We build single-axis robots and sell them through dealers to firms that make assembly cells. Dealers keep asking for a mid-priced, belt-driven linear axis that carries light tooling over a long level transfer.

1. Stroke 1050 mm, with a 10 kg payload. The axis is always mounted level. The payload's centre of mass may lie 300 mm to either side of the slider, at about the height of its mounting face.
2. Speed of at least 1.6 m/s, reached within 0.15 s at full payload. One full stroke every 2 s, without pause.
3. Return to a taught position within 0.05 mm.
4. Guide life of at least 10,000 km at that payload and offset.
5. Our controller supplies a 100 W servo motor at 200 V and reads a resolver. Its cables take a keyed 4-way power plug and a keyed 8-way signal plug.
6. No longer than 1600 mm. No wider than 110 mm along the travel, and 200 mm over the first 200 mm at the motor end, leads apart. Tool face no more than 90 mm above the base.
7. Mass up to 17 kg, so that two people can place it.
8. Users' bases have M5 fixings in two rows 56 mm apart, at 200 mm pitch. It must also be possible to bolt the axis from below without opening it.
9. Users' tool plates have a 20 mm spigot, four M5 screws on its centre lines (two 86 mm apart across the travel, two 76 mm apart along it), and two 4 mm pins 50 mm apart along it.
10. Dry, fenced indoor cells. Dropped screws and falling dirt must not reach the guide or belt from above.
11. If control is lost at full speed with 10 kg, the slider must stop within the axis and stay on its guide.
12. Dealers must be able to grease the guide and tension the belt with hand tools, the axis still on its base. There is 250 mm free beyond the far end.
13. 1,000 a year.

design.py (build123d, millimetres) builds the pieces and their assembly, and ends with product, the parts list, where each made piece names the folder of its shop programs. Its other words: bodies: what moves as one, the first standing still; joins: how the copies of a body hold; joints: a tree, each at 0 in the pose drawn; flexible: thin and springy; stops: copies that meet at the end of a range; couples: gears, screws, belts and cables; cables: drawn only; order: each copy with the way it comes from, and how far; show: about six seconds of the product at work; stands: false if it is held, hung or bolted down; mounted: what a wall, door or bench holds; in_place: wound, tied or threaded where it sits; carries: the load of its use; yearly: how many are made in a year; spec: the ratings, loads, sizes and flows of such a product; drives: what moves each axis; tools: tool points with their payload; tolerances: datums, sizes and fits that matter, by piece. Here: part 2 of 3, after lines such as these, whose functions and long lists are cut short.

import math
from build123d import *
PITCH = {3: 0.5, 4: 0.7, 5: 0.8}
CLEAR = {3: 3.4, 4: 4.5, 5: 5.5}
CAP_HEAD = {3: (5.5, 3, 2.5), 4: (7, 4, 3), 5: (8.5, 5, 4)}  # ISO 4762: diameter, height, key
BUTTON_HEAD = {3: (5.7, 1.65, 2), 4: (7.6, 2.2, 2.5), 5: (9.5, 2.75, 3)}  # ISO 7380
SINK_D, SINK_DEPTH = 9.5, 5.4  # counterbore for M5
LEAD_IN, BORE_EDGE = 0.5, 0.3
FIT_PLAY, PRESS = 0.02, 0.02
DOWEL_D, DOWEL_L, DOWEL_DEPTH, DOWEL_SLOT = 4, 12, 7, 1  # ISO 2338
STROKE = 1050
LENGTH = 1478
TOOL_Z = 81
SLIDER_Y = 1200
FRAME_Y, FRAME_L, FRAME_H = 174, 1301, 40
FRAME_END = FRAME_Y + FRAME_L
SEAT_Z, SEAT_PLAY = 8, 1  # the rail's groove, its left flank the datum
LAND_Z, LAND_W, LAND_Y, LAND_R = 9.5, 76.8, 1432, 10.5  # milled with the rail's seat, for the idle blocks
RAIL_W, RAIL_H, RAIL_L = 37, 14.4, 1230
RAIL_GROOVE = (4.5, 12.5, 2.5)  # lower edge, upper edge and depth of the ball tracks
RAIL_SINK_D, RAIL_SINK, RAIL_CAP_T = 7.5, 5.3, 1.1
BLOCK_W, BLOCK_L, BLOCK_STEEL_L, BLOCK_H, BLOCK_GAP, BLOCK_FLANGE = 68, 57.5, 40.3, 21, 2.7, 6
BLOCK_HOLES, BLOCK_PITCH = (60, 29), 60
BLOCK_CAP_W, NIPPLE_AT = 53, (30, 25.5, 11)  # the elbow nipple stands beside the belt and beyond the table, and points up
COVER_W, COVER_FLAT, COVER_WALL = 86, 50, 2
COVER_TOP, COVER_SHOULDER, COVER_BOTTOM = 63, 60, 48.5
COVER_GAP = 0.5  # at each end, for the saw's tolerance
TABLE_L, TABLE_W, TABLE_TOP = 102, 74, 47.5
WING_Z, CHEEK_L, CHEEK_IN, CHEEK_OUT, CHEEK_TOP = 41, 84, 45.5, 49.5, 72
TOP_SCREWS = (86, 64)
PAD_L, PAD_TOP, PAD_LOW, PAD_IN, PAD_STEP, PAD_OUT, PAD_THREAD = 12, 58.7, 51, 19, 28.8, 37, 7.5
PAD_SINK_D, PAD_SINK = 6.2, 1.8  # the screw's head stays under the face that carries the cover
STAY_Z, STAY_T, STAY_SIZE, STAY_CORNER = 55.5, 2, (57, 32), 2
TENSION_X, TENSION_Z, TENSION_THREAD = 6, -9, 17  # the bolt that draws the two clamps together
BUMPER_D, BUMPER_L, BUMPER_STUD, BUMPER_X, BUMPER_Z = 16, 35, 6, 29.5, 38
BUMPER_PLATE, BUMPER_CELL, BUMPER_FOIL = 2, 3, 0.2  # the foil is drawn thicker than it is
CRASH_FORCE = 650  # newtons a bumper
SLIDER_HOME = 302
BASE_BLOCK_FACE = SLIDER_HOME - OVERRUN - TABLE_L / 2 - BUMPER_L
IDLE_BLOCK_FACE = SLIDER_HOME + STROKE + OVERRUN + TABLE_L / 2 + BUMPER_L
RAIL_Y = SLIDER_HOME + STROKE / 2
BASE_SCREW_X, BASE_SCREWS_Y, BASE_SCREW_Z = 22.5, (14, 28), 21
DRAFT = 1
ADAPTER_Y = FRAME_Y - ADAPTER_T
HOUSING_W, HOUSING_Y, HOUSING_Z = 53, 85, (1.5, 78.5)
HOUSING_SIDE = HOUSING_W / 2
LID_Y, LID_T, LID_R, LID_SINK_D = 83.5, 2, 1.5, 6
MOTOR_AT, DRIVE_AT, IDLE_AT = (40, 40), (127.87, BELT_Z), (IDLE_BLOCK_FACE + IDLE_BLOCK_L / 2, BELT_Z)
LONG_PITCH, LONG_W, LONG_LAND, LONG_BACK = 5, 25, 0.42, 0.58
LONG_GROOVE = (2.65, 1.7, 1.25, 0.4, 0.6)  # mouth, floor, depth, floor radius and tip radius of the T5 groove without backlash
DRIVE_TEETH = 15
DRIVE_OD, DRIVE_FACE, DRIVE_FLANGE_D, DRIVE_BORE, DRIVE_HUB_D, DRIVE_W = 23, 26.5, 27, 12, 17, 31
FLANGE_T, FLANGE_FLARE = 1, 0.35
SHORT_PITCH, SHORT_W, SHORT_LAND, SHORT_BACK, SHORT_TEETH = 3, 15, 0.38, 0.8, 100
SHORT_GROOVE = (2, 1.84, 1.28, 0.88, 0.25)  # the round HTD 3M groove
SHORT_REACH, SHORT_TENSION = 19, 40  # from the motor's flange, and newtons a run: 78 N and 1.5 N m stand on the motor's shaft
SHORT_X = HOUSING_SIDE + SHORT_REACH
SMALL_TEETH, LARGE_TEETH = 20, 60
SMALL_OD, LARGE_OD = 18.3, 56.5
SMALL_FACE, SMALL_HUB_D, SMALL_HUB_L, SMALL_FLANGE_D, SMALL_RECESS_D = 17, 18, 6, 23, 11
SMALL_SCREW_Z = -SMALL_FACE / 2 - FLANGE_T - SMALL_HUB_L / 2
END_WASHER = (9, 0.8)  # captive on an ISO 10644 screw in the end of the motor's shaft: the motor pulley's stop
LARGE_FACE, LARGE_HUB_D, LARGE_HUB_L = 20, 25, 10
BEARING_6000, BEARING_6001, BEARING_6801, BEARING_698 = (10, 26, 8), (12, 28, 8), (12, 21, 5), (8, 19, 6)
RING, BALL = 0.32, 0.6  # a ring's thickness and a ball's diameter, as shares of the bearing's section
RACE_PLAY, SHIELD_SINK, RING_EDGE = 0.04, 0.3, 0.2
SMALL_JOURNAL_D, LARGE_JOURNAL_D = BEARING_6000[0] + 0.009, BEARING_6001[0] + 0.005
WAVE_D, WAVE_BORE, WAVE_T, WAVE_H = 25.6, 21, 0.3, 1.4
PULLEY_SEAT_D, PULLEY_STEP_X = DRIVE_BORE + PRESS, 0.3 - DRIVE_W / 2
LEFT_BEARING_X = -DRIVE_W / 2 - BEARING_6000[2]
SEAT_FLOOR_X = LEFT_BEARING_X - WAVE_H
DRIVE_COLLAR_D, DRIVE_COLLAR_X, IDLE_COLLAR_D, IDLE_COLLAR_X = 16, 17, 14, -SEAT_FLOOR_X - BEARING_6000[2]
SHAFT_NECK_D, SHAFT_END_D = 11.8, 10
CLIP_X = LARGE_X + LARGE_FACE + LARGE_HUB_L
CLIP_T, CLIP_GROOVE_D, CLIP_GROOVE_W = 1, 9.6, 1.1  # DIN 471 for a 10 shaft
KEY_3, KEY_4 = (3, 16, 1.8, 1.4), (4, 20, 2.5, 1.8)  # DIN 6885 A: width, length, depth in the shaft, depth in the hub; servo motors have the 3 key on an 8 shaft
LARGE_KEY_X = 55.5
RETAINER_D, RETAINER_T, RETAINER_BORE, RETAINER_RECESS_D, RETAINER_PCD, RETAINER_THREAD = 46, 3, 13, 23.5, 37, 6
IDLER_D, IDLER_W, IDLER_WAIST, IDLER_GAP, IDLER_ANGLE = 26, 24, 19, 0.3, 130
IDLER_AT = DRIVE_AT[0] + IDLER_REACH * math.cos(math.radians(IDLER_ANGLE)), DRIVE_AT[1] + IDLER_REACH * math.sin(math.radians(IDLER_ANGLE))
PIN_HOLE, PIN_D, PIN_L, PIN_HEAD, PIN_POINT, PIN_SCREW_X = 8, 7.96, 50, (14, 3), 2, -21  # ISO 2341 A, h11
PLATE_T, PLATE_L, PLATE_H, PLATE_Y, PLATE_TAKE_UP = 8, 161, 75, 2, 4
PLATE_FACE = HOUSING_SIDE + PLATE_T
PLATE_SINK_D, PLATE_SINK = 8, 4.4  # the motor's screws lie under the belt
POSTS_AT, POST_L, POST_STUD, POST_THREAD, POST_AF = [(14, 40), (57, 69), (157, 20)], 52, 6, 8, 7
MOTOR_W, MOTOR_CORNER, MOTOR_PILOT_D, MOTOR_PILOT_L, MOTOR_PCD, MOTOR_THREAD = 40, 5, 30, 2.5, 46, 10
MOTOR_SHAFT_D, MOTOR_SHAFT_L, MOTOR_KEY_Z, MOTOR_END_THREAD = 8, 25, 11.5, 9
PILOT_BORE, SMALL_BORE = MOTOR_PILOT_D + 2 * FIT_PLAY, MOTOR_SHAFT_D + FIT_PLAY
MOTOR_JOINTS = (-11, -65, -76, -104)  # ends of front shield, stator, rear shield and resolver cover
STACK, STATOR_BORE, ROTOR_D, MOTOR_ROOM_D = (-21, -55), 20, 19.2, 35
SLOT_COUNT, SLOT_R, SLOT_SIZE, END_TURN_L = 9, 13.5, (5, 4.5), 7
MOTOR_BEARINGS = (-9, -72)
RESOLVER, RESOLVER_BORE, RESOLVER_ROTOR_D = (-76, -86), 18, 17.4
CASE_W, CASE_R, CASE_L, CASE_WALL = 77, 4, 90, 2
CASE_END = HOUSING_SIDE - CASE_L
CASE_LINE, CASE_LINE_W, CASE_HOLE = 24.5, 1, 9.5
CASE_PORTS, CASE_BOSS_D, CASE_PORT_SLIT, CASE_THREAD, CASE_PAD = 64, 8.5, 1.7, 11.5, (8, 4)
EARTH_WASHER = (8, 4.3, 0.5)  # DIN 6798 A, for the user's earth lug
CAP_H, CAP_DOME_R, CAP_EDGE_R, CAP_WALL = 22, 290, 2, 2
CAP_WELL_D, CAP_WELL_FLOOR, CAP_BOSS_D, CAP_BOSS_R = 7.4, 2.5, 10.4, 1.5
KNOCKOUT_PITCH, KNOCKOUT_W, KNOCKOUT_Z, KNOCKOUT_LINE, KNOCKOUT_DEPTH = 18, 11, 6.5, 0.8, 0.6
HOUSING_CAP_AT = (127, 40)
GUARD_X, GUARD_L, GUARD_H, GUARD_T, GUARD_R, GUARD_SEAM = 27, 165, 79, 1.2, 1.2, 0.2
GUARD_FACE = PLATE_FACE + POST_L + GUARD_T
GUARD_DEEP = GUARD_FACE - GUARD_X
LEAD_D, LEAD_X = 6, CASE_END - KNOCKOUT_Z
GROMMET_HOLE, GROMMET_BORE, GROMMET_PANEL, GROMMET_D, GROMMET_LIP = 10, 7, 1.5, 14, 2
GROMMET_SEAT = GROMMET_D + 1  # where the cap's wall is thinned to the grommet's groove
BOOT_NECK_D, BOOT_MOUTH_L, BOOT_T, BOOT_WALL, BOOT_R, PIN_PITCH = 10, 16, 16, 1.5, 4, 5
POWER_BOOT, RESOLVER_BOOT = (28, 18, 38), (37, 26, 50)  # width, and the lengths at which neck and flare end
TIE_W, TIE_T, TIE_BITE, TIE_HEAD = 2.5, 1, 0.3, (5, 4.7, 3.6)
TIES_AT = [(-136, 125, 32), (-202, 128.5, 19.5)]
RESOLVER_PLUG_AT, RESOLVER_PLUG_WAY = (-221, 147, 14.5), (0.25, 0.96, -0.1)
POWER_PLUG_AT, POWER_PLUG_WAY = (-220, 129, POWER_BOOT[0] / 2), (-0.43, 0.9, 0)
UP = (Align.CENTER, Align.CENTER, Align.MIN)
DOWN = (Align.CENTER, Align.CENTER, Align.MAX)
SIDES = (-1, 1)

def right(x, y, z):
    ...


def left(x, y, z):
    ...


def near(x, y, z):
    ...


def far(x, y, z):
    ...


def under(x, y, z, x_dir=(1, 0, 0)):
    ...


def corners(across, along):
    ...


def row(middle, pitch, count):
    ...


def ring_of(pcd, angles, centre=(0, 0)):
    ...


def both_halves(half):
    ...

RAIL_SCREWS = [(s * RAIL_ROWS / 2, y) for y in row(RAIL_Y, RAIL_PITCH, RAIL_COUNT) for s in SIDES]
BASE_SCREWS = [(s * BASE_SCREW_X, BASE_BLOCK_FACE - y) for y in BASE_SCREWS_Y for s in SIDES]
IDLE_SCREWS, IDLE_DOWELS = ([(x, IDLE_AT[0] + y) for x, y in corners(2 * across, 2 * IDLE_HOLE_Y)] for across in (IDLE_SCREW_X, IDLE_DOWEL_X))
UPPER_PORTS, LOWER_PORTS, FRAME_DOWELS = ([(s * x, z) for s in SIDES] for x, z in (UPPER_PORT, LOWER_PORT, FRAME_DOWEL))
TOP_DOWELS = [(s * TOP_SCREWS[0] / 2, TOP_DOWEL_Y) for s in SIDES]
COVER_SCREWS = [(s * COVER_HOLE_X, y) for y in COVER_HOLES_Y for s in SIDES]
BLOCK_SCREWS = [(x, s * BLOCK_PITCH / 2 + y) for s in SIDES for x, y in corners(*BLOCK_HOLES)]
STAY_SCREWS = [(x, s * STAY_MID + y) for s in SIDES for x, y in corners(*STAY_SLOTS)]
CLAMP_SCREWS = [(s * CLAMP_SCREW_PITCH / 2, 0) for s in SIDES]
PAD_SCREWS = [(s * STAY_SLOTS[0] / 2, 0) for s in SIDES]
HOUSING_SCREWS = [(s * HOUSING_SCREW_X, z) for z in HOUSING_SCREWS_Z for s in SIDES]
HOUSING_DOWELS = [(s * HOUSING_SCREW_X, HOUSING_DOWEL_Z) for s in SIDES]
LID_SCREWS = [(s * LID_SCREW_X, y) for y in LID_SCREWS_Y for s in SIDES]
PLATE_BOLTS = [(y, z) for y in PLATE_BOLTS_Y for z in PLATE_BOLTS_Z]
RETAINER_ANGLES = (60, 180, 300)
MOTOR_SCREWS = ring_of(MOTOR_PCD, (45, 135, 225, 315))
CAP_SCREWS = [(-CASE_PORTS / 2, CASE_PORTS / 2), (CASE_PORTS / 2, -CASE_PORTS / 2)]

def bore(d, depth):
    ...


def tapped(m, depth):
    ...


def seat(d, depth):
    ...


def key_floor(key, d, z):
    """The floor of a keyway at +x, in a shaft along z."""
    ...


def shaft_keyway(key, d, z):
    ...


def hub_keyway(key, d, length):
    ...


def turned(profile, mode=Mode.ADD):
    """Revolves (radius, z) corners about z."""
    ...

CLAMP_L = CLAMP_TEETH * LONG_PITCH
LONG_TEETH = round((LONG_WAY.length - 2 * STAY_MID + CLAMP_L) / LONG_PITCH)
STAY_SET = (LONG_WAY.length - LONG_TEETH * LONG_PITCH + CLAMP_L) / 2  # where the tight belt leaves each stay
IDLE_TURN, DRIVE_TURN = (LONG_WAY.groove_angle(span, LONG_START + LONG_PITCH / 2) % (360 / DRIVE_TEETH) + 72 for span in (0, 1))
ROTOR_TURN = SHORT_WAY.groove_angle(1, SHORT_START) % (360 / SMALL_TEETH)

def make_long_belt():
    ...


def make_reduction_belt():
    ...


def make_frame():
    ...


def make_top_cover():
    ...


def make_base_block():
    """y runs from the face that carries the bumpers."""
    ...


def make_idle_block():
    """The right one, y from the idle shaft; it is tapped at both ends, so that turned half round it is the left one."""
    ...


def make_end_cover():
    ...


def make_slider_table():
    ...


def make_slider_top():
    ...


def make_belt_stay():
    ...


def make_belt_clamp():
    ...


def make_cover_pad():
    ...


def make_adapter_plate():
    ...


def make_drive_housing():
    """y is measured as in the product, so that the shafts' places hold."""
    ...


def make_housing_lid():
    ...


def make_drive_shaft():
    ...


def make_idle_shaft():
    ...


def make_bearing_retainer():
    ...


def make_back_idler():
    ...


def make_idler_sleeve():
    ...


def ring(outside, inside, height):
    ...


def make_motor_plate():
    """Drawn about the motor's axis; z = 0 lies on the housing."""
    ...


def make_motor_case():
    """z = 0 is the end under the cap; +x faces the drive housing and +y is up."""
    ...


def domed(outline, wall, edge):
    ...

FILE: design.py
def cap_body():
    with BuildSketch() as outline:
        RectangleRounded(CASE_W, CASE_W, CASE_R)
    return domed(outline.sketch, 0, CAP_EDGE_R)


def knockout(width):
    """Two U shapes that stand on the cap's rim, in the plane of a side."""
    with BuildSketch() as shape:
        with Locations(*[(u, 0) for u in row(0, KNOCKOUT_PITCH, 2)]):
            SlotCenterToCenter(2 * KNOCKOUT_Z, width, rotation=90)
    return shape.sketch


KNOCKOUT_SIDES = [Plane((CASE_W / 2, 0, 0), x_dir=(0, 1, 0), z_dir=(1, 0, 0)), Plane((0, -CASE_W / 2, 0), x_dir=(1, 0, 0), z_dir=(0, -1, 0))]
CAP_WELLS = [(u, -v) for u, v in CAP_SCREWS]


def cap_room():
    with BuildSketch() as outline:
        RectangleRounded(CASE_W - 2 * CAP_WALL, CASE_W - 2 * CAP_WALL, CASE_R - CAP_WALL)
        with Locations(*[(u + math.copysign(CAP_BOSS_D / 2, u), v + math.copysign(CAP_BOSS_D / 2, v)) for u, v in CAP_WELLS]):  # bosses, joined to the corners
            RectangleRounded(2 * CAP_BOSS_D, 2 * CAP_BOSS_D, CAP_BOSS_D / 2, mode=Mode.SUBTRACT)
        joints = CASE_W / 2 - CAP_WALL + (CASE_PORTS - CAP_BOSS_D) / 2
        fillet([v for v in outline.vertices() if math.isclose(abs(v.X) + abs(v.Y), joints, abs_tol=0.01)], CAP_BOSS_R)
    return domed(outline.sketch, CAP_WALL, CAP_WALL / 2)


def cap_wells():
    with BuildPart() as wells:
        with Locations(*[(u, v, CAP_WELL_FLOOR) for u, v in CAP_WELLS]):
            Cone(CAP_WELL_D / 2, CAP_WELL_D / 2 + CAP_H * math.tan(math.radians(DRAFT)), CAP_H, align=UP)
            Cylinder(CLEAR[4] / 2, CAP_WELL_FLOOR, align=DOWN)
    return wells.part


def knockout_lines(side):
    """Thin outlines, along which a cable exit is broken out."""
    with BuildPart() as lines:
        with BuildSketch(side):
            add(knockout(KNOCKOUT_W))
            add(knockout(KNOCKOUT_W - 2 * KNOCKOUT_LINE), mode=Mode.SUBTRACT)
        extrude(amount=-KNOCKOUT_DEPTH)
    return lines.part


def knockout_notches():
    with BuildPart() as notches:
        extrude(KNOCKOUT_SIDES[0] * knockout(GROMMET_HOLE), amount=-2 * CAP_WALL)
        extrude(KNOCKOUT_SIDES[0] * knockout(GROMMET_SEAT), amount=-KNOCKOUT_DEPTH)
    return notches.part


def make_housing_cap():
    with BuildPart() as cap:
        add(cap_body())
        for hollow in (cap_room(), cap_wells(), *[knockout_lines(side) for side in KNOCKOUT_SIDES]):
            add(hollow, mode=Mode.SUBTRACT)
    return cap.part


def make_motor_cap():
    with BuildPart() as cap:
        add(make_housing_cap())
        add(knockout_notches(), mode=Mode.SUBTRACT)
    return cap.part


GUARD_SCREWS = [(y - GUARD_L / 2, z - MOTOR_AT[1]) for y, z in POSTS_AT]
GUARD_END_W = GUARD_H - 2 * (GUARD_T + GUARD_SEAM)


def flange_section(t, r, height):
    """A bend and its flange, in a sketch whose origin is the outer corner: the base runs along +x, the flange along -y."""
    with BuildSketch() as section:
        with Locations((t + r, -t - r)):
            Circle(t + r)
            Circle(r, mode=Mode.SUBTRACT)
        Rectangle(t + r, t + r, align=(Align.MIN, Align.MAX), mode=Mode.INTERSECT)
        with Locations((0, -t - r)):
            Rectangle(t, height - t - r, align=(Align.MIN, Align.MAX))
    return section.sketch


def make_belt_cover():
    """z = 0 is the outer face."""
    # Top and bottom lap over the edges of the ends, and the corners are left unwelded
    bend = GUARD_T + GUARD_R
    with BuildPart() as cover:
        with BuildSketch():
            Rectangle(GUARD_L - 2 * bend, GUARD_H - 2 * bend)
            with Locations(*GUARD_SCREWS):
                Circle(CLEAR[4] / 2, mode=Mode.SUBTRACT)
        extrude(amount=-GUARD_T)
        for turn, reach, fold, wall in [(a, GUARD_L, GUARD_H, GUARD_END_W) for a in (0, 180)] + [(a, GUARD_H, GUARD_L, GUARD_L) for a in (90, 270)]:
            side = Plane(Rot(0, 0, turn) * near(-reach / 2, 0, 0).location)
            extrude(side * flange_section(GUARD_T, GUARD_R, GUARD_DEEP), amount=fold / 2 - bend, both=True)
            with Locations(side.location * Pos(0, -bend)):
                Box(GUARD_T, GUARD_DEEP - bend, wall, align=(Align.MIN, Align.MAX, Align.CENTER))
    return cover.part


# Bought: guide
def rail_section(play=0):
    side, (low, high, deep) = RAIL_W / 2 + play, RAIL_GROOVE
    with BuildSketch(Plane.XZ) as section:
        Polygon(*both_halves([(side - 0.5, 0), (side, 0.5), (side, low), (side - deep, low + deep), (side - deep, high - deep), (side, high),
                              (side, RAIL_H - 0.5 + play), (side - 0.5, RAIL_H + play)]), align=None)
    return section.sketch


def make_guide_rail():
    with BuildPart() as rail:
        extrude(rail_section(), amount=RAIL_L / 2, both=True)
        with Locations(*[(x, y - RAIL_Y, RAIL_H) for x, y in RAIL_SCREWS]):
            bore(CLEAR[4], RAIL_H)
            bore(RAIL_SINK_D, RAIL_SINK)
    return rail.part


def make_rail_cap():
    with BuildPart() as cap:
        Cylinder(RAIL_SINK_D / 2 + PRESS, RAIL_CAP_T, align=DOWN)
        chamfer(cap.edges().sort_by(Axis.Z)[0], BORE_EDGE)
    return cap.part


def make_guide_block():
    x, y, z = NIPPLE_AT
    with BuildPart() as block:
        with Locations((0, 0, BLOCK_H)):
            Box(BLOCK_W, BLOCK_STEEL_L, BLOCK_FLANGE, align=DOWN)
            chamfer(block.edges().filter_by(Axis.Y), LEAD_IN)
            Box(BLOCK_CAP_W + 1, BLOCK_STEEL_L, BLOCK_H - BLOCK_GAP, align=DOWN)
            with GridLocations(*BLOCK_HOLES, 2, 2):
                bore(5, BLOCK_H)
        with Locations((0, 0, BLOCK_GAP)):  # ball returns and wipers
            Box(BLOCK_CAP_W, BLOCK_L, BLOCK_H - BLOCK_GAP - 0.6, align=UP)
        with Locations((x, y, z)):  # grease nipple
            Box(2 * x - BLOCK_CAP_W, 5, 5)
            Cylinder(1.2, 6, align=UP)
        with Locations((x, y, z + 6)):
            Sphere(1.6)
        extrude(rail_section(0.05), amount=BLOCK_L, both=True, mode=Mode.SUBTRACT)
    return block.part


def make_bumper():
    """Nineteen honeycomb cells, open towards the slider, on a plate with a stud."""
    steps = range(-2, 3)
    cells = [(BUMPER_CELL * (i + j / 2), BUMPER_CELL * j * math.sqrt(3) / 2) for i in steps for j in steps if abs(i + j) <= 2]
    with BuildPart() as bumper:
        Cylinder(BUMPER_D / 2, BUMPER_PLATE, align=UP)
        Cylinder(4 / 2, BUMPER_STUD, align=DOWN)
        with BuildSketch():
            with Locations(*cells):
                for foil, mode in ((BUMPER_FOIL, Mode.ADD), (-BUMPER_FOIL, Mode.SUBTRACT)):
                    Polygon(*ring_of(2 * (BUMPER_CELL + foil) / math.sqrt(3), range(30, 390, 60)), align=None, mode=mode)
        extrude(amount=BUMPER_L)
    return bumper.part


# Bought: pulleys, centred on z = 0, the first groove and the keyway at +x
def toothed(od, teeth, groove, face):
    mouth, floor, depth, floor_r, tip_r = groove
    rim, root = math.sqrt(od**2 - mouth**2) / 2, od / 2 - depth
    with BuildSketch() as section:
        Circle(od / 2)
        with PolarLocations(0, teeth):
            Polygon((rim, -mouth / 2), (rim + depth, 0), (rim, mouth / 2), (root, floor / 2), (root, -floor / 2), align=None, mode=Mode.SUBTRACT)
        fillet([v for v in section.vertices() if math.hypot(v.X, v.Y) > od / 2 - 0.01], tip_r)
        fillet([v for v in section.vertices() if math.hypot(v.X, v.Y) < root + 0.1], floor_r)
    extrude(section.sketch, amount=face / 2, both=True)


def flange(side, od, face, flange_d, hub_d, hub_l):
    """A flared flange, and the hub beyond it."""
    flat, inner, outer = od / 2 + 0.2, face / 2, face / 2 + FLANGE_T
    hub = [(hub_d / 2, outer), (hub_d / 2, outer + hub_l)] if hub_l else []
    turned([(r, side * z) for r, z in [(0, inner), (flat, inner), (flange_d / 2, inner + FLANGE_FLARE), (flange_d / 2, outer + FLANGE_FLARE), (flat, outer), *hub, (0, outer + hub_l)]])


def make_idle_pulley():
    with BuildPart() as pulley:
        toothed(DRIVE_OD, DRIVE_TEETH, LONG_GROOVE, DRIVE_FACE)
        for side in SIDES:
            flange(side, DRIVE_OD, DRIVE_FACE, DRIVE_FLANGE_D, DRIVE_HUB_D, (DRIVE_W - DRIVE_FACE) / 2 - FLANGE_T)
        with Locations((0, 0, DRIVE_W / 2)):
            seat(DRIVE_BORE, DRIVE_W)
    return pulley.part


def make_drive_pulley():
    with BuildPart() as pulley:
        add(make_idle_pulley())
        hub_keyway(KEY_4, DRIVE_BORE, DRIVE_W)
    return pulley.part


def make_motor_pulley():
    hub, free_end = SMALL_HUB_D / 2, SMALL_FACE / 2 + FLANGE_T
    with BuildPart() as pulley:
        toothed(SMALL_OD, SMALL_TEETH, SHORT_GROOVE, SMALL_FACE)
        for side, hub_l in zip(SIDES, (SMALL_HUB_L, 0)):
            flange(side, SMALL_OD, SMALL_FACE, SMALL_FLANGE_D, SMALL_HUB_D, hub_l)
        with Locations(under(0, 0, -free_end - SMALL_HUB_L)):
            seat(SMALL_BORE, 2 * free_end + SMALL_HUB_L)
        with Locations((0, 0, free_end)):  # its floor is level with the end of the shaft
            bore(SMALL_RECESS_D, SHORT_REACH + free_end - MOTOR_SHAFT_L)
        hub_keyway(KEY_3, MOTOR_SHAFT_D, 2 * (free_end + SMALL_HUB_L))
        with Locations(right(hub, 0, SMALL_SCREW_Z), far(0, hub, SMALL_SCREW_Z)):
            bore(4, hub)
    return pulley.part


def make_large_pulley():
    r, hub, face, top = SHAFT_END_D / 2, LARGE_HUB_D / 2, LARGE_FACE / 2, LARGE_FACE / 2 + LARGE_HUB_L
    with BuildPart() as pulley:
        toothed(LARGE_OD, LARGE_TEETH, SHORT_GROOVE, LARGE_FACE)
        turned([(0, face), (hub, face), (hub, top - LEAD_IN), (hub - LEAD_IN, top), (0, top)])
        turned([(0, -face), (r + BORE_EDGE, -face), (r, BORE_EDGE - face), (r, top), (0, top)], Mode.SUBTRACT)
        hub_keyway(KEY_3, SHAFT_END_D, 2 * top)
        with Locations(right(hub, 0, face + LARGE_HUB_L / 2)):
            bore(4, hub - r)
    return pulley.part


# Bought: bearings
def make_inner_ring(size):
    d, outside, width = size
    with BuildPart() as inner:
        add(ring(d + RING * (outside - d), d, width))
        chamfer(inner.edges().filter_by(GeomType.CIRCLE).sort_by(SortBy.RADIUS)[:2], RING_EDGE)
        with Locations((0, 0, width / 2)):  # raceway
            Torus((d + outside) / 4, BALL * (outside - d) / 4 + RACE_PLAY, mode=Mode.SUBTRACT)
    return inner.part


def make_outer_ring(size):
    d, outside, width = size
    with BuildPart() as outer:
        add(ring(outside, d + RING * (outside - d) + 2 * RACE_PLAY, width))
        chamfer(outer.edges().filter_by(GeomType.CIRCLE).sort_by(SortBy.RADIUS)[-2:], RING_EDGE)
        with Locations((0, 0, SHIELD_SINK), (0, 0, width)):
            bore(outside - RING * (outside - d), SHIELD_SINK)
        with Locations((0, 0, width / 2)):
            Torus((d + outside) / 4, BALL * (outside - d) / 4)
    return outer.part


def make_wave_washer(outside=WAVE_D, inside=WAVE_BORE):
    rise = (WAVE_H - WAVE_T) / 2
    turns = [math.radians(a) for a in range(0, 360, 10)]
    rims = [Edge.make_spline([(d / 2 * math.cos(a), d / 2 * math.sin(a), rise + rise * math.cos(3 * a)) for a in turns], periodic=True) for d in (inside, outside)]
    with BuildPart() as washer:
        extrude(Face.make_surface_from_curves(*rims), amount=WAVE_T, dir=(0, 0, 1))
    return washer.part


# Bought: servo motor, z = 0 at its flange
def motor_body(top, bottom):
    with BuildSketch(Plane.XY.offset(bottom)) as outline:
        RectangleRounded(MOTOR_W, MOTOR_W, MOTOR_CORNER)
    extrude(outline.sketch, amount=top - bottom)


def make_motor_front_shield():
    with BuildPart() as shield:
        motor_body(0, MOTOR_JOINTS[0])
        Cylinder(MOTOR_PILOT_D / 2, MOTOR_PILOT_L, align=UP)
        with Locations(*MOTOR_SCREWS):
            bore(4, MOTOR_THREAD)
        with Locations((0, 0, MOTOR_PILOT_L)):
            bore(MOTOR_SHAFT_D + 0.6, MOTOR_W)
        with Locations((0, 0, MOTOR_BEARINGS[0] + BEARING_698[2] + 1)):
            bore(BEARING_698[1] - 3, MOTOR_W)
        with Locations((0, 0, MOTOR_BEARINGS[0] + BEARING_698[2])):
            bore(BEARING_698[1], MOTOR_W)
    return shield.part


def winding_slots():
    with BuildSketch(Plane.XY.offset(STACK[1])) as slots:
        with PolarLocations(SLOT_R, SLOT_COUNT):
            RectangleRounded(*SLOT_SIZE, 1)
    return slots.sketch


def make_motor_stator():
    with BuildPart() as stator:
        motor_body(*MOTOR_JOINTS[:2])
        with Locations((0, 0, MOTOR_JOINTS[0]), (0, 0, STACK[1])):
            bore(MOTOR_ROOM_D, MOTOR_JOINTS[0] - STACK[0])
        bore(STATOR_BORE, -MOTOR_JOINTS[1])
        extrude(winding_slots(), amount=STACK[0] - STACK[1], mode=Mode.SUBTRACT)
    return stator.part


def make_motor_winding():
    with BuildPart() as winding:
        with Locations((0, 0, STACK[0]), (0, 0, STACK[1] - END_TURN_L)):
            add(ring(MOTOR_ROOM_D - 2, STATOR_BORE + 1, END_TURN_L))
        extrude(winding_slots(), amount=STACK[0] - STACK[1])
    return winding.part


def make_motor_rear_shield():
    with BuildPart() as shield:
        motor_body(*MOTOR_JOINTS[1:3])
        bore(BEARING_698[1], WAVE_H - MOTOR_BEARINGS[1])
        bore(BEARING_698[1] - 4, -MOTOR_JOINTS[2])
    return shield.part


def make_resolver_cover():
    with BuildPart() as cover:
        motor_body(*MOTOR_JOINTS[2:])
        with Locations((0, 0, MOTOR_JOINTS[2])):
            bore(MOTOR_ROOM_D, MOTOR_JOINTS[2] - MOTOR_JOINTS[3] - 2)
        with Locations(*[right(MOTOR_W / 2 + 3, v, LEAD_X - HOUSING_SIDE) for v in row(0, KNOCKOUT_PITCH, 2)]):  # glands that grip the leads
            Cylinder(LEAD_D / 2 + 2, 4, align=DOWN)
            bore(LEAD_D, MOTOR_W / 2)
    return cover.part


def make_motor_terminals():
    with BuildPart() as block:
        with Locations((3, 0, MOTOR_JOINTS[3] + 2)):
            Box(8, KNOCKOUT_PITCH + 8, 10, align=UP)
    return block.part


def make_motor_shaft():
    r, front, rear = MOTOR_SHAFT_D / 2, MOTOR_BEARINGS[0], MOTOR_BEARINGS[1] + BEARING_698[2]
    with BuildPart() as shaft:
        turned([(0, RESOLVER[1]), (r, RESOLVER[1]), (r, rear), (r + 1, rear), (r + 1, front), (r, front), (r, MOTOR_SHAFT_L - LEAD_IN), (r - LEAD_IN, MOTOR_SHAFT_L), (0, MOTOR_SHAFT_L)])
        shaft_keyway(KEY_3, MOTOR_SHAFT_D, MOTOR_KEY_Z)
        with Locations((0, 0, MOTOR_SHAFT_L)):
            tapped(3, MOTOR_END_THREAD)
    return shaft.part


def make_motor_rotor():
    return ring(ROTOR_D, MOTOR_SHAFT_D + 2, STACK[0] - STACK[1])


def make_resolver_stator():
    return ring(MOTOR_ROOM_D, RESOLVER_BORE, RESOLVER[0] - RESOLVER[1])


def make_resolver_rotor():
    return ring(RESOLVER_ROTOR_D, MOTOR_SHAFT_D, RESOLVER[0] - RESOLVER[1] - 1)


# Bought: leads
def make_grommet():
    with BuildPart() as grommet:
        with Locations((0, 0, GROMMET_LIP), (0, 0, -GROMMET_PANEL)):
            Cylinder(GROMMET_D / 2, GROMMET_LIP, align=DOWN)
        fillet(grommet.edges().filter_by(GeomType.CIRCLE), 0.4 * GROMMET_LIP)
        Cylinder(GROMMET_HOLE / 2, GROMMET_PANEL, align=DOWN)
        with Locations((0, 0, GROMMET_LIP)):
            bore(GROMMET_BORE, GROMMET_PANEL + 2 * GROMMET_LIP)
    return grommet.part


def make_plug_boot(width, neck_end, flare_end):
    with BuildPart() as boot:
        for wall, neck, mode in ((0, BOOT_NECK_D, Mode.ADD), (BOOT_WALL, LEAD_D + 0.2, Mode.SUBTRACT)):
            Cylinder(neck / 2, neck_end, align=UP, mode=mode)
            with BuildSketch(Plane.XY.offset(neck_end)):
                RectangleRounded(neck + 0.2, neck + 0.2, neck / 2 - 0.2)
            with BuildSketch(Plane.XY.offset(flare_end)) as mouth:
                RectangleRounded(width - 2 * wall, BOOT_T - 2 * wall, BOOT_R - wall)
            loft(mode=mode)
            extrude(mouth.sketch, amount=BOOT_MOUTH_L, mode=mode)
    return boot.part


def make_plug(width, rows):
    length = BOOT_MOUTH_L - 1
    with BuildPart() as plug:
        with BuildSketch():
            RectangleRounded(width - 2 * BOOT_WALL, BOOT_T - 2 * BOOT_WALL, BOOT_R - BOOT_WALL)
        extrude(amount=length)
        with Locations((0, 0, length)):
            with GridLocations(PIN_PITCH, PIN_PITCH, 4, rows):
                Box(3.6, 3.6, 10, align=DOWN, mode=Mode.SUBTRACT)
                Cylinder(0.8, 11, align=DOWN)
            with Locations((2.2 * PIN_PITCH, 0)):  # keyway
                Box(1.2, 6, 10, align=DOWN, mode=Mode.SUBTRACT)
    return plug.part


def make_cable_tie():
    with BuildPart() as tie:
        with BuildSketch():
            SlotCenterToCenter(LEAD_D, LEAD_D + 2 * (TIE_T - TIE_BITE), rotation=90)
            SlotCenterToCenter(LEAD_D, LEAD_D - 2 * TIE_BITE, rotation=90, mode=Mode.SUBTRACT)
        extrude(amount=TIE_W / 2, both=True)
        with Locations(far(0, LEAD_D + TIE_T / 2 - TIE_BITE, 0)):
            Box(*TIE_HEAD, align=UP)
    return tie.part


# Bought: fasteners
def shank(m, length):
    turned([(0, -length), (0.38 * m, -length), (m / 2, 0.12 * m - length), (m / 2, 0), (0, 0)])


def socket(key, top, depth):
    with BuildSketch(Plane.XY.offset(top)) as hexagon:
        RegularPolygon(key / 2, 6, major_radius=False)
    extrude(hexagon.sketch, amount=-depth, mode=Mode.SUBTRACT)


def cross_recess(span, top):
    with BuildSketch(Plane.XZ) as blade:
        Polygon((-span / 2, top), (-span / 8, top - span / 2), (span / 8, top - span / 2), (span / 2, top), align=None)
    for turn in (0, 90):
        extrude(Rot(0, 0, turn) * blade.sketch, amount=span / 9, both=True, mode=Mode.SUBTRACT)


def make_cap_screw(m, length):
    d, height, key = CAP_HEAD[m]
    with BuildPart() as screw:
        Cylinder(d / 2, height, align=UP)
        chamfer(screw.edges().sort_by(Axis.Z)[-1], 0.1 * m)
        shank(m, length)
        socket(key, height, 0.55 * height)
    return screw.part


def make_button_screw(m, length):
    d, height, key = BUTTON_HEAD[m]
    with BuildPart() as screw:
        turned([(0, 0), (d / 2, 0), (d / 2, 0.15 * height), (0.45 * d, 0.4 * height), (0.34 * d, 0.76 * height), (0.21 * d, height), (0, height)])
        shank(m, length)
        socket(key, height, 0.6 * height)
    return screw.part


def make_set_screw(m, length):
    with BuildPart() as screw:
        shank(m, length)
        socket(m / 2, 0, 0.4 * length)
    return screw.part


def make_shaft_end_screw():
    with BuildPart() as screw:
        add(make_cap_screw(3, 8))
        Cylinder(END_WASHER[0] / 2, END_WASHER[1], align=DOWN)
    return screw.part


def make_idler_pin():
    r, (head, high) = PIN_D / 2, PIN_HEAD
    point = r - PIN_POINT * math.tan(math.radians(30))
    with BuildPart() as pin:
        turned([(0, -PIN_L), (point, -PIN_L), (r, PIN_POINT - PIN_L), (r, 0), (head / 2, 0), (head / 2, high - 1), (head / 2 - 1, high), (0, high)])
    return pin.part


def make_lid_screw():
    with BuildPart() as screw:
        turned([(0, 0), (0, -1.5), (1.5, -1.5), (LID_SINK_D / 2 - 0.2, -0.2), (LID_SINK_D / 2 - 0.2, 0)])
        shank(3, 8)
        cross_recess(3.2, 0)
    return screw.part


def make_earth_screw():
    with BuildPart() as screw:
        Cylinder(4, 3.1, align=UP)
        fillet(screw.edges().sort_by(Axis.Z)[-1], 1.6)
        shank(4, 6)
        cross_recess(4.4, 3.1)
    return screw.part


def make_earth_washer():
    outside, inside, thick = EARTH_WASHER
    with BuildPart() as washer:
        add(ring(outside, inside, thick))
        with PolarLocations(outside / 2, 11):
            Box(2, 0.4, thick, align=UP, mode=Mode.SUBTRACT)
    return washer.part


def make_cover_post():
    with BuildPart() as post:
        with BuildSketch():
            RegularPolygon(POST_AF / 2, 6, major_radius=False)
        extrude(amount=POST_L)
        shank(4, POST_STUD)
        with Locations((0, 0, POST_L)):
            bore(4, POST_THREAD)
    return post.part


def make_dowel():
    with BuildPart() as dowel:
        Cylinder(DOWEL_D / 2, DOWEL_L, align=UP)
        chamfer(dowel.edges().filter_by(GeomType.CIRCLE), 0.4)
    return dowel.part


def make_key(size):
    width, length, *_ = size
    with BuildPart() as key:
        with BuildSketch():
            SlotOverall(length, width, rotation=90)
        extrude(amount=width)
    return key.part


def make_circlip():
    r = CLIP_GROOVE_D / 2
    with BuildPart() as clip:
        with BuildSketch():
            with Locations((0, 0.35)):
                Circle(r + 1.45)
            with Locations((-2.7, -6), (2.7, -6)):
                Circle(1.6)
                Circle(0.75, mode=Mode.SUBTRACT)
            Circle(r, mode=Mode.SUBTRACT)
            Rectangle(2.4, 2 * r, align=(Align.CENTER, Align.MAX), mode=Mode.SUBTRACT)
        extrude(amount=CLIP_T)
    return clip.part


if __name__ == "__main__":
    slider = Pos(0, SLIDER_Y, 0)
    stays = [slider * Rot(0, 0, turn) * Pos(0, STAY_SET, STAY_Z) for turn in (180, 0)]
    drive = right(0, *DRIVE_AT).location * Rot(0, 0, DRIVE_TURN)
    large = drive * Pos(0, 0, SHORT_X)
    idle = right(0, *IDLE_AT).location * Rot(0, 0, IDLE_TURN)
    idler = right(0, *IDLER_AT).location
    motor = right(HOUSING_SIDE, *MOTOR_AT).location
    rotor = motor * Rot(0, 0, ROTOR_TURN)
    small = rotor * Pos(0, 0, SHORT_REACH)
    motor_cap = left(CASE_END, *MOTOR_AT).location
    housing_cap = left(-HOUSING_SIDE, *HOUSING_CAP_AT).location * Rot(0, 0, 180)
    drive_bearing = drive * Pos(0, 0, DRIVE_COLLAR_X)
    pulley_bearings = [drive * Pos(0, 0, LEFT_BEARING_X), idle * Pos(0, 0, LEFT_BEARING_X), idle * Pos(0, 0, IDLE_COLLAR_X)]
    idler_bearings = [idler * Pos(0, 0, z) for z in (-IDLER_W / 2, IDLER_W / 2 - BEARING_6801[2])]
    keys = [drive * key_floor(KEY_3, SHAFT_END_D, LARGE_KEY_X).location, rotor * key_floor(KEY_3, MOTOR_SHAFT_D, MOTOR_KEY_Z).location]
    key_top = KEY_3[0] - KEY_3[2]
    dowels = [*[far(x, ADAPTER_Y, z).location for x, z in HOUSING_DOWELS], *[near(x, FRAME_Y, z).location for x, z in FRAME_DOWELS],
              *[Pos(x, y, LAND_Z) for x, y in IDLE_DOWELS], *[slider * Pos(x, y, CHEEK_TOP) for x, y in TOP_DOWELS]]
    motor_bearings = [motor * Pos(0, 0, z) for z in MOTOR_BEARINGS]
    power_plug = Plane(POWER_PLUG_AT, x_dir=(0, 0, 1), z_dir=POWER_PLUG_WAY).location
    resolver_plug = Plane(RESOLVER_PLUG_AT, x_dir=Vector(RESOLVER_PLUG_WAY).cross(Vector(0, 0, 1)), z_dir=RESOLVER_PLUG_WAY).location

    stay, clamp, pad, block, bumper = make_belt_stay(), make_belt_clamp(), make_cover_pad(), make_guide_block(), make_bumper()
    idle_block, rail_cap, wave_washer, key = make_idle_block(), make_rail_cap(), make_wave_washer(), make_key(KEY_3)
    post, dowel, grommet, tie, lid_screw, washer = make_cover_post(), make_dowel(), make_grommet(), make_cable_tie(), make_lid_screw(), ring(10, 5.3, 1)
    inner = {size: make_inner_ring(size) for size in (BEARING_6000, BEARING_6001, BEARING_6801, BEARING_698)}
    outer = {size: make_outer_ring(size) for size in inner}
    cap = {size: make_cap_screw(*size) for size in [(4, 12), (4, 16), (4, 70), (5, 12), (5, 16), (5, 20)]}
    button = {size: make_button_screw(*size) for size in [(3, 8), (4, 8), (4, 12), (5, 12)]}
    grub = {size: make_set_screw(*size) for size in [(4, 4), (4, 6)]}

    assembly = Compound(children=[
        Pos(0, FRAME_Y, 0) * make_frame(),  # Frame-1
        Pos(0, FRAME_Y + COVER_GAP, 0) * make_top_cover(),  # Top cover-1
        Pos(0, FRAME_END, 0) * make_end_cover(),  # End cover-1
        Pos(0, BASE_BLOCK_FACE, 0) * Rot(0, 0, 180) * make_base_block(),  # Base block-1

        *[Pos(0, IDLE_AT[0], 0) * Rot(0, 0, turn) * idle_block for turn in (180, 0)],  # Idle block
        *[face(s * BUMPER_X, y, BUMPER_Z).location * bumper for face, y in ((far, BASE_BLOCK_FACE), (near, IDLE_BLOCK_FACE)) for s in SIDES],  # Bumper
        Pos(0, RAIL_Y, SEAT_Z) * make_guide_rail(),  # Guide rail-1
        *[Pos(x, y, SEAT_Z + RAIL_H - RAIL_SINK) * cap[4, 16] for x, y in RAIL_SCREWS],  # Rail screw
        *[Pos(x, y, SEAT_Z + RAIL_H) * rail_cap for x, y in RAIL_SCREWS],  # Rail cap
        *[Pos(x, y, BASE_SCREW_Z) * cap[5, 20] for x, y in BASE_SCREWS],  # End block screw
        *[under(x, y, SINK_DEPTH).location * cap[5, 16] for x, y in IDLE_SCREWS],  # Idle block screw
        *[at * Pos(0, 0, -DOWEL_DEPTH) * dowel for at in dowels],  # Dowel
        *[Pos(x, y, COVER_BOTTOM + COVER_WALL) * button[4, 8] for x, y in COVER_SCREWS],  # Top cover screw
        *[far(x, LENGTH, z).location * button[5, 12] for x, z in UPPER_PORTS],  # End cover screw
        *[slider * Rot(0, 0, turn) * Pos(0, BLOCK_PITCH / 2, SEAT_Z) * block for turn in (180, 0)],  # Guide block
        slider * make_slider_table(),  # Slider table-1
        slider * make_slider_top(),  # Slider top-1
        *[slider * Pos(x, y, TABLE_TOP - SINK_DEPTH) * cap[5, 20] for x, y in BLOCK_SCREWS],  # Table screw
        *[slider * Pos(x, y, TOOL_Z - SINK_DEPTH) * cap[5, 12] for x, y in corners(*TOP_SCREWS)],  # Slider top screw
        *[at * stay for at in stays],  # Belt stay
        *[at * clamp for at in stays],  # Belt clamp
        *[at * Pos(x, y, STAY_T) * button[4, 12] for at in stays for x, y in CLAMP_SCREWS],  # Clamp screw, thread lock
        *[slider * Pos(x, y, STAY_Z + STAY_T) * button[4, 12] for x, y in STAY_SCREWS],  # Stay screw, thread lock
        stays[0] * far(-TENSION_X, CLAMP_L / 2, TENSION_Z).location * cap[4, 70],  # Tension bolt-1
        *[slider * Rot(0, 0, turn) * pad for turn in (180, 0)],  # Cover pad
        *[slider * Pos(x, y, PAD_TOP - PAD_SINK) * button[3, 8] for x, y in PAD_SCREWS],  # Pad screw, thread lock
        right(0, 0, 0).location * make_long_belt(),  # Long belt-1
        Pos(0, ADAPTER_Y, 0) * make_adapter_plate(),  # Adapter plate-1
        Location() * make_drive_housing(),  # Drive housing-1
        Pos(0, LID_Y, HOUSING_Z[1]) * make_housing_lid(),  # Housing lid-1
        *[far(x, FRAME_Y - SINK_DEPTH, z).location * cap[5, 12] for x, z in HOUSING_SCREWS],  # Housing screw
        *[near(x, ADAPTER_Y + SINK_DEPTH, z).location * cap[5, 12] for x, z in UPPER_PORTS + LOWER_PORTS],  # Adapter screw
        *[Pos(x, y, HOUSING_Z[1] + LID_T) * lid_screw for x, y in LID_SCREWS],  # Lid screw
        drive * make_drive_shaft(),  # Drive shaft-1
        drive * make_drive_pulley(),  # Drive pulley-1
        drive * key_floor(KEY_4, DRIVE_BORE, 0).location * make_key(KEY_4),  # Drive key-1
        drive_bearing * inner[BEARING_6001],  # Drive bearing inner-1
        drive_bearing * outer[BEARING_6001],  # Drive bearing outer-1
        *[at * inner[BEARING_6000] for at in pulley_bearings],  # Pulley bearing inner
        *[at * outer[BEARING_6000] for at in pulley_bearings],  # Pulley bearing outer
        *[right(SEAT_FLOOR_X, *at).location * wave_washer for at in (DRIVE_AT, IDLE_AT)],  # Wave washer
        right(HOUSING_SIDE, *DRIVE_AT).location * make_bearing_retainer(),  # Bearing retainer-1
        *[right(HOUSING_SIDE + RETAINER_T, *at).location * button[3, 8] for at in ring_of(RETAINER_PCD, RETAINER_ANGLES, DRIVE_AT)],  # Retainer screw, thread lock
        large * make_large_pulley(),  # Large pulley-1
        *[at * key for at in keys],  # Key
        large * right(SHAFT_END_D / 2 + key_top + 6, 0, (LARGE_FACE + LARGE_HUB_L) / 2).location * grub[4, 6],  # Key set screw, thread lock-1
        drive * Pos(0, 0, CLIP_X) * make_circlip(),  # Circlip-1
        idle * make_idle_shaft(),  # Idle shaft-1
        idle * make_idle_pulley(),  # Idle pulley-1
        idler * make_back_idler(),  # Back idler-1
        *[at * inner[BEARING_6801] for at in idler_bearings],  # Idler bearing inner
        *[at * outer[BEARING_6801] for at in idler_bearings],  # Idler bearing outer
        idler * make_idler_sleeve(),  # Idler sleeve-1
        left(-HOUSING_SIDE, *IDLER_AT).location * make_idler_pin(),  # Idler pin-1
        Pos(PIN_SCREW_X, IDLER_AT[0], IDLER_AT[1] + PIN_D / 2 + 6) * grub[4, 6],  # Pin set screw, thread lock-1
        motor * make_motor_plate(),  # Motor plate-1
        *[right(PLATE_FACE, *at).location * washer for at in PLATE_BOLTS],  # Plate washer
        *[right(PLATE_FACE + 1, *at).location * cap[5, 20] for at in PLATE_BOLTS],  # Plate bolt
        motor * make_motor_front_shield(),  # Motor front shield-1
        motor * make_motor_stator(),  # Motor stator-1
        motor * make_motor_winding(),  # Motor winding-1
        motor * make_motor_rear_shield(),  # Motor rear shield-1
        motor * Pos(0, 0, MOTOR_BEARINGS[1] - WAVE_H) * make_wave_washer(BEARING_698[1] - 0.4, BEARING_698[1] - 3.6),  # Motor preload washer-1
        *[at * inner[BEARING_698] for at in motor_bearings],  # Motor bearing inner
        *[at * outer[BEARING_698] for at in motor_bearings],  # Motor bearing outer
        rotor * make_motor_shaft(),  # Motor shaft-1
        rotor * Pos(0, 0, STACK[1]) * make_motor_rotor(),  # Motor rotor-1
        motor * Pos(0, 0, RESOLVER[1]) * make_resolver_stator(),  # Resolver stator-1
        rotor * Pos(0, 0, RESOLVER[1]) * make_resolver_rotor(),  # Resolver rotor-1
        motor * make_resolver_cover(),  # Resolver cover-1
        motor * make_motor_terminals(),  # Motor terminals-1
        *[motor * Pos(u, v, PLATE_T - PLATE_SINK) * cap[4, 12] for u, v in MOTOR_SCREWS],  # Motor screw, thread lock
        small * make_motor_pulley(),  # Motor pulley-1
        rotor * Pos(0, 0, MOTOR_SHAFT_L + END_WASHER[1]) * make_shaft_end_screw(),  # Shaft end screw, thread lock-1
        *[small * at.location * grub[4, 4] for at in (right(MOTOR_SHAFT_D / 2 + key_top + 4, 0, SMALL_SCREW_Z), far(0, MOTOR_SHAFT_D / 2 + 4, SMALL_SCREW_Z))],  # Pulley set screw, thread lock
        right(SHORT_X, 0, 0).location * make_reduction_belt(),  # Reduction belt-1
        motor * Pos(0, 0, -CASE_L) * make_motor_case(),  # Motor case-1
        *[motor * Pos(u, v, PLATE_T) * cap[4, 16] for u, v in corners(CASE_PORTS, CASE_PORTS)],  # Case screw
        motor * right(CASE_W / 2, 0, CASE_HOLE - CASE_L).location * make_earth_washer(),  # Earth washer-1
        motor * right(CASE_W / 2 + EARTH_WASHER[2], 0, CASE_HOLE - CASE_L).location * make_earth_screw(),  # Earth screw-1
        motor_cap * make_motor_cap(),  # Motor cap-1
        housing_cap * make_housing_cap(),  # Housing cap-1
        *[at * Pos(u, v, CAP_WELL_FLOOR) * cap[4, 12] for at in (motor_cap, housing_cap) for u, v in CAP_WELLS],  # Cap screw
        *[motor_cap * right(CASE_W / 2 - KNOCKOUT_DEPTH, v, KNOCKOUT_Z).location * grommet for v in row(0, KNOCKOUT_PITCH, 2)],  # Grommet
        *[right(PLATE_FACE, *at).location * post for at in POSTS_AT],  # Cover post
        right(GUARD_FACE, GUARD_L / 2, MOTOR_AT[1]).location * make_belt_cover(),  # Belt cover-1
        *[right(GUARD_FACE, *at).location * button[4, 8] for at in POSTS_AT],  # Belt cover screw
        power_plug * make_plug_boot(*POWER_BOOT),  # Power plug boot-1
        power_plug * Pos(0, 0, POWER_BOOT[2]) * make_plug(POWER_BOOT[0], 1),  # Power plug-1
        resolver_plug * make_plug_boot(*RESOLVER_BOOT),  # Resolver plug boot-1
        resolver_plug * Pos(0, 0, RESOLVER_BOOT[2]) * make_plug(RESOLVER_BOOT[0], 2),  # Resolver plug-1
        *[right(*at).location * Rot(0, 0, turn) * tie for at, turn in zip(TIES_AT, (0, 180))],  # Cable tie
    ])


def copies(name, *numbers):
    return [f"{name}-{n}" for n in (numbers if len(numbers) > 1 else range(1, numbers[0] + 1))]


def made(name, material, finish, **more):
    return {name: {"folder": name.lower().replace(" ", "_"), "material": material, "finish": finish, **more}}


def put(names, way, travel, **more):
    return {"put": [names] if isinstance(names, str) else names, "from": way, "travel": travel, **more}


def radial(turn):
    return [0, math.cos(math.radians(turn)), math.sin(math.radians(turn))]


def thread(male, m, start, end):
    return {"male": male, "d": m, "pitch": PITCH[m], "from": list(start), "to": list(end)}


def fit(size, d, *places):
    return [{"at": [-d / 2, 0, z], "size": size} for z in places]


def bearing(name, number):
    return [f"{name} bearing inner-{number}", f"{name} bearing outer-{number}"]


def motor_part(material, finish, grams, **more):
    return {"bought": "AC servo motor 100 W 200 V, 40 flange, 0.32 N m, 4500 rpm, with resolver", "material": material, "finish": finish, "grams": grams, **more}


def lead(z, under, bow, plug_at, plug_way, boot):
    """From the motor's terminals through gland and grommet, then under or over its fellow through both ties to its plug."""
    points = [((LEAD_X, MOTOR_AT[0] + 7, z), FAR), ((LEAD_X, MOTOR_AT[0] + CASE_W / 2 + 6, z), FAR), bow,
              *[((x + s * TIE_W, y, h + under * LEAD_D / 2), LEFT) for x, y, h in TIES_AT for s in (1, -1)],
              (plug_at, plug_way), (tuple(Vector(plug_at) + Vector(plug_way).normalized() * boot[2]), plug_way)]
    return {"d": LEAD_D, "finish": "black rubber", "through": [["frame", list(at), list(way)] for at, way in points]}


EXTRUDED, BAR, ANODISED = "aluminium 6063-T6", "aluminium 6061-T6", "anodised aluminium"
CAP_BLUE, TEAL = "#7fb0c8 paint", "#5a93a0 paint"
GUIDE = f"wide profile rail size 21, deep section {RAIL_W} x {RAIL_H}, {RAIL_L} long, with two flanged blocks, four ball rows, side elbow nipples, 12.5 kN"
ABOVE, BELOW, LEFT, RIGHT, NEAR, FAR = [0, 0, 1], [0, 0, -1], [-1, 0, 0], [1, 0, 0], [0, -1, 0], [0, 1, 0]
MOTOR_FIXED = ["Motor front shield-1", "Motor stator-1", "Motor winding-1", "Motor rear shield-1", "Motor preload washer-1", *copies("Motor bearing outer", 2),
               "Resolver stator-1", "Resolver cover-1", "Motor terminals-1"]
MOTOR_TURNING = ["Motor shaft-1", "Motor rotor-1", "Resolver rotor-1", *copies("Motor bearing inner", 2)]
TRAVEL = [SLIDER_HOME - SLIDER_Y, SLIDER_HOME + STROKE - SLIDER_Y]
TURN_PER_MM = -360 / (DRIVE_TEETH * LONG_PITCH)
LONG_PULLEY = f"timing pulley T5, {DRIVE_TEETH} teeth, zero-backlash groove, {LONG_W} mm belt, two flanges, steel, bore {DRIVE_BORE} H6"
PULLEY_END_FITS = fit("js5", SMALL_JOURNAL_D, LEFT_BEARING_X + BEARING_6000[2] / 2) + fit("js5", PULLEY_SEAT_D, 0)

product = {
    "name": "Single-axis robot, belt-driven linear actuator, 1050 mm stroke",
    "yearly": 1000,
    "pieces": {
        **made("Frame", EXTRUDED, ANODISED),
        **made("Top cover", EXTRUDED, ANODISED),
        **made("End cover", "ABS", CAP_BLUE),
        **made("Base block", EXTRUDED, ANODISED),
        **made("Idle block", EXTRUDED, ANODISED),
        **made("Slider table", EXTRUDED, ANODISED),
        **made("Slider top", EXTRUDED, ANODISED),
        **made("Belt stay", "steel DC01", "zinc steel"),
        **made("Belt clamp", EXTRUDED, "aluminium"),
        **made("Cover pad", "acetal (POM)", "white plastic"),
        **made("Adapter plate", BAR, ANODISED),
        **made("Drive housing", BAR, ANODISED),
        **made("Housing lid", "aluminium 5052-H32", ANODISED),
        **made("Drive shaft", "steel C45", "blackened steel"),
        **made("Idle shaft", "steel C45", "blackened steel"),
        **made("Bearing retainer", BAR, "aluminium"),
        **made("Back idler", "free-cutting steel 11SMnPb30", "blackened steel"),
        **made("Idler sleeve", "free-cutting steel 11SMnPb30", "blackened steel"),
        **made("Motor plate", BAR, ANODISED),
        **made("Motor case", EXTRUDED, ANODISED),
        **made("Motor cap", "ABS", CAP_BLUE),
        **made("Housing cap", "ABS", CAP_BLUE),
        **made("Belt cover", "steel DC01", TEAL),
        "Guide rail": {"bought": GUIDE, "material": "bearing steel", "finish": "ground steel", "grams": 4420},
        "Rail cap": {"bought": f"cap for a profile rail's M4 bolt hole, {RAIL_SINK_D} x {RAIL_CAP_T}", "material": "acetal (POM)", "finish": "black plastic", "grams": 0.07},
        "Guide block": {"bought": GUIDE, "material": "bearing steel", "finish": "ground steel", "grams": 198,
                        "threads": [thread(False, 5, (x, y, BLOCK_H), (x, y, BLOCK_H - BLOCK_FLANGE)) for x, y in corners(*BLOCK_HOLES)]},
        "Long belt": {"bought": f"timing belt T5, {LONG_W} wide, open, {LONG_TEETH * LONG_PITCH} long, polyurethane with high-flex steel cords",
                      "material": "polyurethane rubber", "finish": "black rubber", "grams": 143, "flexible": True},
        "Reduction belt": {"bought": f"timing belt HTD 3M, 3 mm pitch, {SHORT_W} wide, endless, {SHORT_TEETH * SHORT_PITCH} long, glass cords",
                           "material": "rubber", "finish": "black rubber", "grams": 9.9, "flexible": True},
        "Drive pulley": {"bought": f"{LONG_PULLEY} with keyway", "material": "steel C45", "finish": "blackened steel", "grams": 62},
        "Idle pulley": {"bought": LONG_PULLEY, "material": "steel C45", "finish": "blackened steel", "grams": 64},
        "Motor pulley": {"bought": f"timing pulley HTD 3M, {SMALL_TEETH} teeth, {SHORT_W} mm belt, two flanges, steel, bore {MOTOR_SHAFT_D} with keyway and counterbore",
                         "material": "steel C45", "finish": "blackened steel", "grams": 35,
                         "threads": [thread(False, 4, (SMALL_HUB_D / 2, 0, SMALL_SCREW_Z), (MOTOR_SHAFT_D / 2 + KEY_3[3], 0, SMALL_SCREW_Z)),
                                     thread(False, 4, (0, SMALL_HUB_D / 2, SMALL_SCREW_Z), (0, MOTOR_SHAFT_D / 2, SMALL_SCREW_Z))]},
        "Large pulley": {"bought": f"timing pulley HTD 3M, {LARGE_TEETH} teeth, {SHORT_W} mm belt, aluminium, bore {SHAFT_END_D} with keyway", "material": BAR, "finish": ANODISED, "grams": 135,
                         "threads": [thread(False, 4, *[(r, 0, (LARGE_FACE + LARGE_HUB_L) / 2) for r in (LARGE_HUB_D / 2, SHAFT_END_D / 2 + KEY_3[3])])]},
        "Bumper": {"bought": f"aluminium honeycomb bumper {BUMPER_D} x {BUMPER_L}, pre-crushed, crush force {CRASH_FORCE} N, on a plate with M4 stud, thread lock", "material": "aluminium", "finish": "aluminium", "grams": 3,
                   "threads": [thread(True, 4, (0, 0, 0), (0, 0, -BUMPER_STUD))]},
        "Motor front shield": motor_part("aluminium", "aluminium", 40, threads=[thread(False, 4, (u, v, 0), (u, v, -MOTOR_THREAD)) for u, v in MOTOR_SCREWS]),
        "Motor stator": motor_part("electrical steel", "black paint", 260),
        "Motor winding": motor_part("copper", "copper", 70),
        "Motor rear shield": motor_part("aluminium", "aluminium", 38),
        "Motor preload washer": motor_part("spring steel", "bright steel", 0.2),
        "Motor bearing inner": motor_part("bearing steel", "ground steel", 2),
        "Motor bearing outer": motor_part("bearing steel", "ground steel", 5),
        "Motor shaft": motor_part("steel", "ground steel", 53, threads=[thread(False, 3, (0, 0, MOTOR_SHAFT_L), (0, 0, MOTOR_SHAFT_L - MOTOR_END_THREAD))]),
        "Motor rotor": motor_part("neodymium magnet", "nickel", 52),
        "Resolver stator": motor_part("electrical steel", "copper", 35),
        "Resolver rotor": motor_part("electrical steel", "steel", 12),
        "Resolver cover": motor_part("PBT-GF30", "black plastic", 26),
        "Motor terminals": motor_part("PBT-GF30", "white plastic", 4),
        "Drive bearing inner": {"bought": "BEARING 6001"},
        "Drive bearing outer": {"bought": "BEARING 6001"},
        "Pulley bearing inner": {"bought": "BEARING 6000"},
        "Pulley bearing outer": {"bought": "BEARING 6000"},
        "Idler bearing inner": {"bought": "BEARING 6801"},
        "Idler bearing outer": {"bought": "BEARING 6801"},
        "Idler pin": {"bought": f"clevis pin ISO 2341 A {PIN_HOLE} x {PIN_L}, zinc-plated", "material": "steel", "finish": "zinc steel", "grams": 23},
        "Wave washer": {"bought": "wave spring washer for bearing 6000, 25.6 x 21 x 0.3, 40 N", "material": "spring steel", "finish": "bright steel", "grams": 0.4, "flexible": True},
        "Key": {"bought": "parallel key 3 x 3 x 16 with round ends, DIN 6885", "material": "steel C45", "finish": "bright steel", "grams": 1.08},
        "Drive key": {"bought": "parallel key 4 x 4 x 20 with round ends, DIN 6885", "material": "steel C45", "finish": "bright steel", "grams": 2.4},
        "Shaft end screw, thread lock": {"bought": "socket screw M3 x 8 with captive large washer 9 x 0.8, ISO 10644", "material": "steel", "finish": "zinc steel", "grams": 1.2,
                                         "threads": [thread(True, 3, (0, 0, -END_WASHER[1]), (0, 0, -8))]},
        "Circlip": {"bought": "shaft circlip DIN 471 10 x 1, groove 9.6 x 1.1", "material": "spring steel", "finish": "blackened spring steel", "grams": 0.43},
        "Cover post": {"bought": f"male-female hexagon standoff M4 x {POST_L} + {POST_STUD}, {POST_AF} across flats, steel", "material": "steel", "finish": "zinc steel", "grams": 16,
                       "threads": [thread(True, 4, (0, 0, 0), (0, 0, -POST_STUD)), thread(False, 4, (0, 0, POST_L), (0, 0, POST_L - POST_THREAD))]},
        "Grommet": {"bought": "rubber grommet for a 10 mm hole, 10 x 7, 1.5 mm panel", "material": "rubber", "finish": "black rubber", "grams": 0.7, "flexible": True},
        "Cable tie": {"bought": "cable tie 2.5 x 100, nylon, 80 N", "material": "pa66", "finish": "black plastic", "grams": 0.3, "flexible": True},
        "Power plug": {"bought": "keyed 4-way cable plug 250 V 10 A with boot", "material": "pa66", "finish": "white plastic", "grams": 7},
        "Power plug boot": {"bought": "keyed 4-way cable plug 250 V 10 A with boot", "material": "rubber", "finish": "black rubber", "grams": 7},
        "Resolver plug": {"bought": "keyed 8-way signal cable plug with boot", "material": "pa66", "finish": "white plastic", "grams": 7},
        "Resolver plug boot": {"bought": "keyed 8-way signal cable plug with boot", "material": "rubber", "finish": "black rubber", "grams": 7},
        "Earth washer": {"bought": "serrated lock washer DIN 6798 A M4, 4.3 x 8 x 0.5", "material": "spring steel", "finish": "zinc steel", "grams": 0.14},
        "Lid screw": {"bought": "countersunk screw ISO 7046 M3 x 8, cross recess", "material": "steel", "finish": "zinc steel", "grams": 0.5, "threads": [thread(True, 3, (0, 0, -1.5), (0, 0, -8))]},
        **{name: {"bought": size} for name, size in {
            "Rail screw": "ISO4762 M4x16", "Cap screw": "ISO4762 M4x12", "Motor screw, thread lock": "ISO4762 M4x12", "Case screw": "ISO4762 M4x16",
            "Slider top screw": "ISO4762 M5x12", "Housing screw": "ISO4762 M5x12", "Adapter screw": "ISO4762 M5x12", "Idle block screw": "ISO4762 M5x16",
            "End block screw": "ISO4762 M5x20", "Table screw": "ISO4762 M5x20", "Plate bolt": "ISO4762 M5x20", "Tension bolt": "ISO4762 M4x70",
            "Retainer screw, thread lock": "ISO7380 M3x8", "Clamp screw, thread lock": "ISO7380 M4x12", "Pad screw, thread lock": "ISO7380 M3x8", "Top cover screw": "ISO7380 M4x8",
            "Belt cover screw": "ISO7380 M4x8", "Stay screw, thread lock": "ISO7380 M4x12", "End cover screw": "ISO7380 M5x12", "Earth screw": "ISO7045 M4x6",
            "Pulley set screw, thread lock": "ISO4026 M4x4", "Key set screw, thread lock": "ISO4026 M4x6", "Pin set screw, thread lock": "ISO4026 M4x6",
            "Plate washer": "ISO7089 M5", "Dowel": "ISO2338 4x12"}.items()},
    },
    "bodies": {
        "frame": ["Frame-1"],
        "slider": ["Slider table-1", "Slider top-1", *copies("Guide block", 2), *copies("Table screw", 8), *copies("Slider top screw", 4), *copies("Dowel", 9, 10),
                   *copies("Belt stay", 2), *copies("Belt clamp", 2), *copies("Clamp screw, thread lock", 4), *copies("Stay screw, thread lock", 8), "Tension bolt-1",
                   *copies("Cover pad", 2), *copies("Pad screw, thread lock", 2)],
        "drive shaft": ["Drive shaft-1", "Drive pulley-1", "Drive key-1", "Drive bearing inner-1", "Pulley bearing inner-1", "Large pulley-1", "Key-1", "Key set screw, thread lock-1", "Circlip-1"],
        "rotor": [*MOTOR_TURNING, "Motor pulley-1", "Key-2", "Shaft end screw, thread lock-1", *copies("Pulley set screw, thread lock", 2)],
        "back idler": ["Back idler-1", *copies("Idler bearing outer", 2)],
        "idle pulley": ["Idle shaft-1", "Idle pulley-1", *copies("Pulley bearing inner", 2, 3)],
    },
    "joins": [
        *[[hub, "Drive shaft-1", "press"] for hub in ("Drive pulley-1", "Drive bearing inner-1", "Pulley bearing inner-1")],
        *[[hub, "Idle shaft-1", "press"] for hub in ("Idle pulley-1", *copies("Pulley bearing inner", 2, 3))],
        *[[ring_, "Back idler-1", "press"] for ring_ in copies("Idler bearing outer", 2)],
        *[[pin_, piece, "press"] for pin_, piece in zip(copies("Dowel", 10), 2 * ["Drive housing-1"] + 6 * ["Frame-1"] + 2 * ["Slider table-1"])],
        *[[cap_, "Guide rail-1", "press"] for cap_ in copies("Rail cap", len(RAIL_SCREWS))],
        ["Circlip-1", "Drive shaft-1", "snap"],
    ],
